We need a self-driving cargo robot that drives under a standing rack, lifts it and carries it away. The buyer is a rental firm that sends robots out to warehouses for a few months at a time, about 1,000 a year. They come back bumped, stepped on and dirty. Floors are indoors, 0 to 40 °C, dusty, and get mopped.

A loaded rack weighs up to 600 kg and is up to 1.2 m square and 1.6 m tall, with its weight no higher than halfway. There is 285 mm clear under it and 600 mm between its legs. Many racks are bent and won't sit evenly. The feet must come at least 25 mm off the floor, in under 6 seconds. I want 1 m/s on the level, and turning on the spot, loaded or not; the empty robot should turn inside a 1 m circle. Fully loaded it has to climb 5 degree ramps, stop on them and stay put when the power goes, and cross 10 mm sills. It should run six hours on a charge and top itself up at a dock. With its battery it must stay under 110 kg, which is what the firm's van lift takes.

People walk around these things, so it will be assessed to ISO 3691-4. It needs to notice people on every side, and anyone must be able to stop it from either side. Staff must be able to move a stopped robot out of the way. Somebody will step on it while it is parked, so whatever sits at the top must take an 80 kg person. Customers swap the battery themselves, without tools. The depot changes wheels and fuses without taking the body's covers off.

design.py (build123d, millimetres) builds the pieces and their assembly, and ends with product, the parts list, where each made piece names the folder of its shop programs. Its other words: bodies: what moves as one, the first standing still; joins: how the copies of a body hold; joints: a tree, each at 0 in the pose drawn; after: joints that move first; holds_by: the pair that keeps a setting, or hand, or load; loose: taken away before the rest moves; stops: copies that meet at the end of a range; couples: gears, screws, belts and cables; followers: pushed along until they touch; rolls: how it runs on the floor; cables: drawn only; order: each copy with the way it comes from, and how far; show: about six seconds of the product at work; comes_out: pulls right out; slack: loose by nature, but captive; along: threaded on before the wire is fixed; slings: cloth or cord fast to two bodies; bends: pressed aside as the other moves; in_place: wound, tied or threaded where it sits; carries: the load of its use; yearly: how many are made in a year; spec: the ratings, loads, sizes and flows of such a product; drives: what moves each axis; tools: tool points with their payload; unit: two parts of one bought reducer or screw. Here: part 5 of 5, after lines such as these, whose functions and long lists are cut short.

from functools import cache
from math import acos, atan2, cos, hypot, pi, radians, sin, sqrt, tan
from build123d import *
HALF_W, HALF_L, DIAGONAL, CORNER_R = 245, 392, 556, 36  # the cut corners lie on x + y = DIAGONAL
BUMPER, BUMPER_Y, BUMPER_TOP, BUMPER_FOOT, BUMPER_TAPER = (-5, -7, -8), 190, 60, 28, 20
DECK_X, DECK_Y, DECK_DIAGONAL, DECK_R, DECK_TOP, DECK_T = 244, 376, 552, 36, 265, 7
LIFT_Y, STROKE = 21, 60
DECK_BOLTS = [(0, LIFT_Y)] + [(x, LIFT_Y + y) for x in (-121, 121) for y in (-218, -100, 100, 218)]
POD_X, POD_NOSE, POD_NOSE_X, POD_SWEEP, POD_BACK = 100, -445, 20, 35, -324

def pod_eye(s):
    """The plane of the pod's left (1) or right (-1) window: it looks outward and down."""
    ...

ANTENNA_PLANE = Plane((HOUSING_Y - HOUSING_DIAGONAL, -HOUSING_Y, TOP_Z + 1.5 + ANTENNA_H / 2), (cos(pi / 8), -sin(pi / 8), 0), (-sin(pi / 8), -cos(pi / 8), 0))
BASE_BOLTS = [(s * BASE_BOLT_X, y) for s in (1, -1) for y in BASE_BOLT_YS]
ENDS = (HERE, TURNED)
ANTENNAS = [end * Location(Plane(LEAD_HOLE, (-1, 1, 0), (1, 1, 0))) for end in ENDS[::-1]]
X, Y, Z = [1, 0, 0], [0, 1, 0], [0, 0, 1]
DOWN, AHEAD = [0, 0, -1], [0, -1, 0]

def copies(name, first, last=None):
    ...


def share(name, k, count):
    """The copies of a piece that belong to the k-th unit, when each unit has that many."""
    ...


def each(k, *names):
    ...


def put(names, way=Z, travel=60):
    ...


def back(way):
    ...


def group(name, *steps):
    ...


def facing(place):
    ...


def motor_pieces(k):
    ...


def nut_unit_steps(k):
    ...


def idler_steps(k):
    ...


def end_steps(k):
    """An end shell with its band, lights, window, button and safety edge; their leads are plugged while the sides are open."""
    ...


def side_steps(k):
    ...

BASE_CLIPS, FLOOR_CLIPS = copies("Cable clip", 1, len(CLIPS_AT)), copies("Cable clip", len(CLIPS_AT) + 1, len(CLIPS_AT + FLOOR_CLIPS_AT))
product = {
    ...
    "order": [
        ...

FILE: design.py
        group("lift drive", {"put": ["Lift reducer case-1", "Lift reducer input-1", "Lift reducer output-1"]}, put(["Pulley key-1"], X, 20),
              put(motor_pieces(3), Y), put(share("Motor screw", 3, 4), Y, 130)),
        group("lift", {"put": ["Lift base-1"]}, put(copies("Base dowel", 1, 2) + copies("Base grommet", 1, 2), Z, 20),
              put(["Motor stool-1"]), put(copies("Stool screw", 1, 4)), put(["@lift drive"], DOWN, 90), put(share("Reducer screw", 3, 4), Z, 30),
              put(["Motor pulley-1"], Z, 30), put(["Pulley washer-1"], Z, 10), put(["Pulley screw-1"], Z, 20),
              *[step for k in range(1, 5) for step in nut_unit_steps(k)], *idler_steps(1), *idler_steps(2),
              put(["Belt monitor-1", "Pod post-1"]), put(copies("Unit screw", 13, 14)), put(copies("Pod post screw", 1, 2), DOWN, 25),
              {"put": ["Belt-1"], "in_place": "wound"},  # endless: it is laid over the pulleys while the idlers are slack
              put(copies("Draw screw", 1, 2), Y, 30), put(copies("Linear bush", 1, 4)), put(copies("Bush screw", 1, 16)), put(copies("Guide post", 1, 4), Z, 130),
              put(copies("Stop collar", 1, 4), DOWN, 10), put(copies("Post screw", 1, 4), DOWN, 45), put(["@switches"], back(X), 20), put(copies("Bracket screw", 1, 2), DOWN, 15),
              put(["Computer-1", "Safety controller-1", *copies("Board spacer", 1, 4), *copies("Shell spacer", 1, 10)], Z, 90), put(["Control board-1", *copies("Unit screw", 7, 12)], Z, 90),
              put(copies("Board screw", 1, 4) + BASE_CLIPS, Z, 90)),
        put(["@lift"], Z, 120), put(copies("Base screw", 1, len(BASE_BOLTS)), Z, 30),
        put(["Battery-1", "Battery bail-1"], X, 480), put(["Battery latch-1"], X, 20), put(copies("Latch screw", 1, 2), X, 20),
        *end_steps(1), *end_steps(2), *side_steps(1), *side_steps(2), put(["Fuse cover-1"], Y, 20), put(copies("Fuse cover screw", 1, 2), Y, 20),
        group("hatch", {"put": ["Hatch-1"]}, put(copies("Magnet", 1, 4), back(X), 10)), put(["@hatch"], X, 30),
        *[step for k in (1, 2) for step in (put(each(k, "Bumper"), [0, 2 * k - 3, 0], 220), put(each(k, "Lidar", "Lidar cap")))],
        put(copies("Bumper stud", 1, 3) + copies("Bumper screw", 1, 3), DOWN, 15), put(copies("Lidar screw", 1, 8)),
        *[group(f"housing {k}", {"put": each(k, "Housing half")}, put([f"Clinch nut-{2 * k - 1}"], [0, s, 0], 10), put([f"Clinch nut-{2 * k}"], [0, -s, 0], 10),
                put(share("Seat nut", k, 3), DOWN, 10), put(each(k, "Lead grommet"), [-s, -s, 0], 10)) for k, s in ((1, 1), (2, -1))],
        put(["@housing 1", "@housing 2"], Z, 90), put(copies("Ledge screw", 1, 10), Z, 90),
        *[step for k, end in enumerate(ENDS, 1) for step in (put(each(k, "Antenna"), facing(ANTENNAS[k - 1]), 10), put(each(k, "Antenna cover"), facing(end * Location(ANTENNA_PLANE)), 10))],
        group("pod", {"put": ["Pod bracket-1"]},
              *[step for k, s in ((1, 1), (2, -1)) for step in (put(each(k, "Depth camera"), pod_eye(s).z_dir, 20), put(share("Camera screw", k, 2), -pod_eye(s).z_dir, 12))],
              put(["Pod beam-1"]), put(copies("Beam screw", 1, 2), DOWN, 15),
              group("pod shell", {"put": ["Pod-1"]}, *[put(each(k, "Pod window"), pod_eye(s).z_dir, 10) for k, s in ((1, 1), (2, -1))]),
              put(["@pod shell"], AHEAD, 170), put(copies("Pod screw", 1, 3), DOWN, 10), put(["Lid block-1"]), put(["Lid plate-1"]), put(copies("Plate screw", 1, 4), Z, 40), put(["Pod lid-1"]), put(["Lid screw-1", "Rear lid screw-1"])),
        put(["@pod"], AHEAD, 40), put(copies("Pod post screw", 3, 4), Z, 30), put(["Rear panel-1"], Y, 40), put(copies("Panel screw", 1, 2), AHEAD, 10), put(copies("Panel screw", 3, 4), Y, 10),
        put(copies("Cone seat", 1, 4), Z, 10), put(copies("Spherical washer", 1, 4), Z, 10), put(["Carrier-1"], Z, 20), put(copies("Retaining screw", 1, 4) + copies("Carrier screw", 1, 4), Z, 30),
        put(["Bellows seat-1"]), put(copies("Seat screw", 1, 6), Z, 30), put(["Bellows-1"]), put(["Magnet tape-1"]),
        group("deck", {"put": ["Deck-1"]}, put(["Deck rim-1"], DOWN), put(["Deck rim-2"], DOWN), put(copies("Deck rib", 1, 2), DOWN)),
        put(["@deck"]), put(copies("Deck screw", 1, len(DECK_BOLTS)), Z, 30),
    ],
    "show": [{"move": {"roll": 500}, "seconds": 1.5}, {"move": {"lift": STROKE}, "seconds": 1.5}, {"light": True, "seconds": 0.5},
             {"move": {"roll": 0}, "seconds": 1.5}, {"move": {"lift": 0}, "seconds": 1.5}],
    "spec": {"size": [2 * (HALF_W - BUMPER[0]), HALF_L - BUMPER[2] - POD_NOSE, DECK_TOP], "grams": 101000, "volts": 25.6, "run_hours": 6},
}
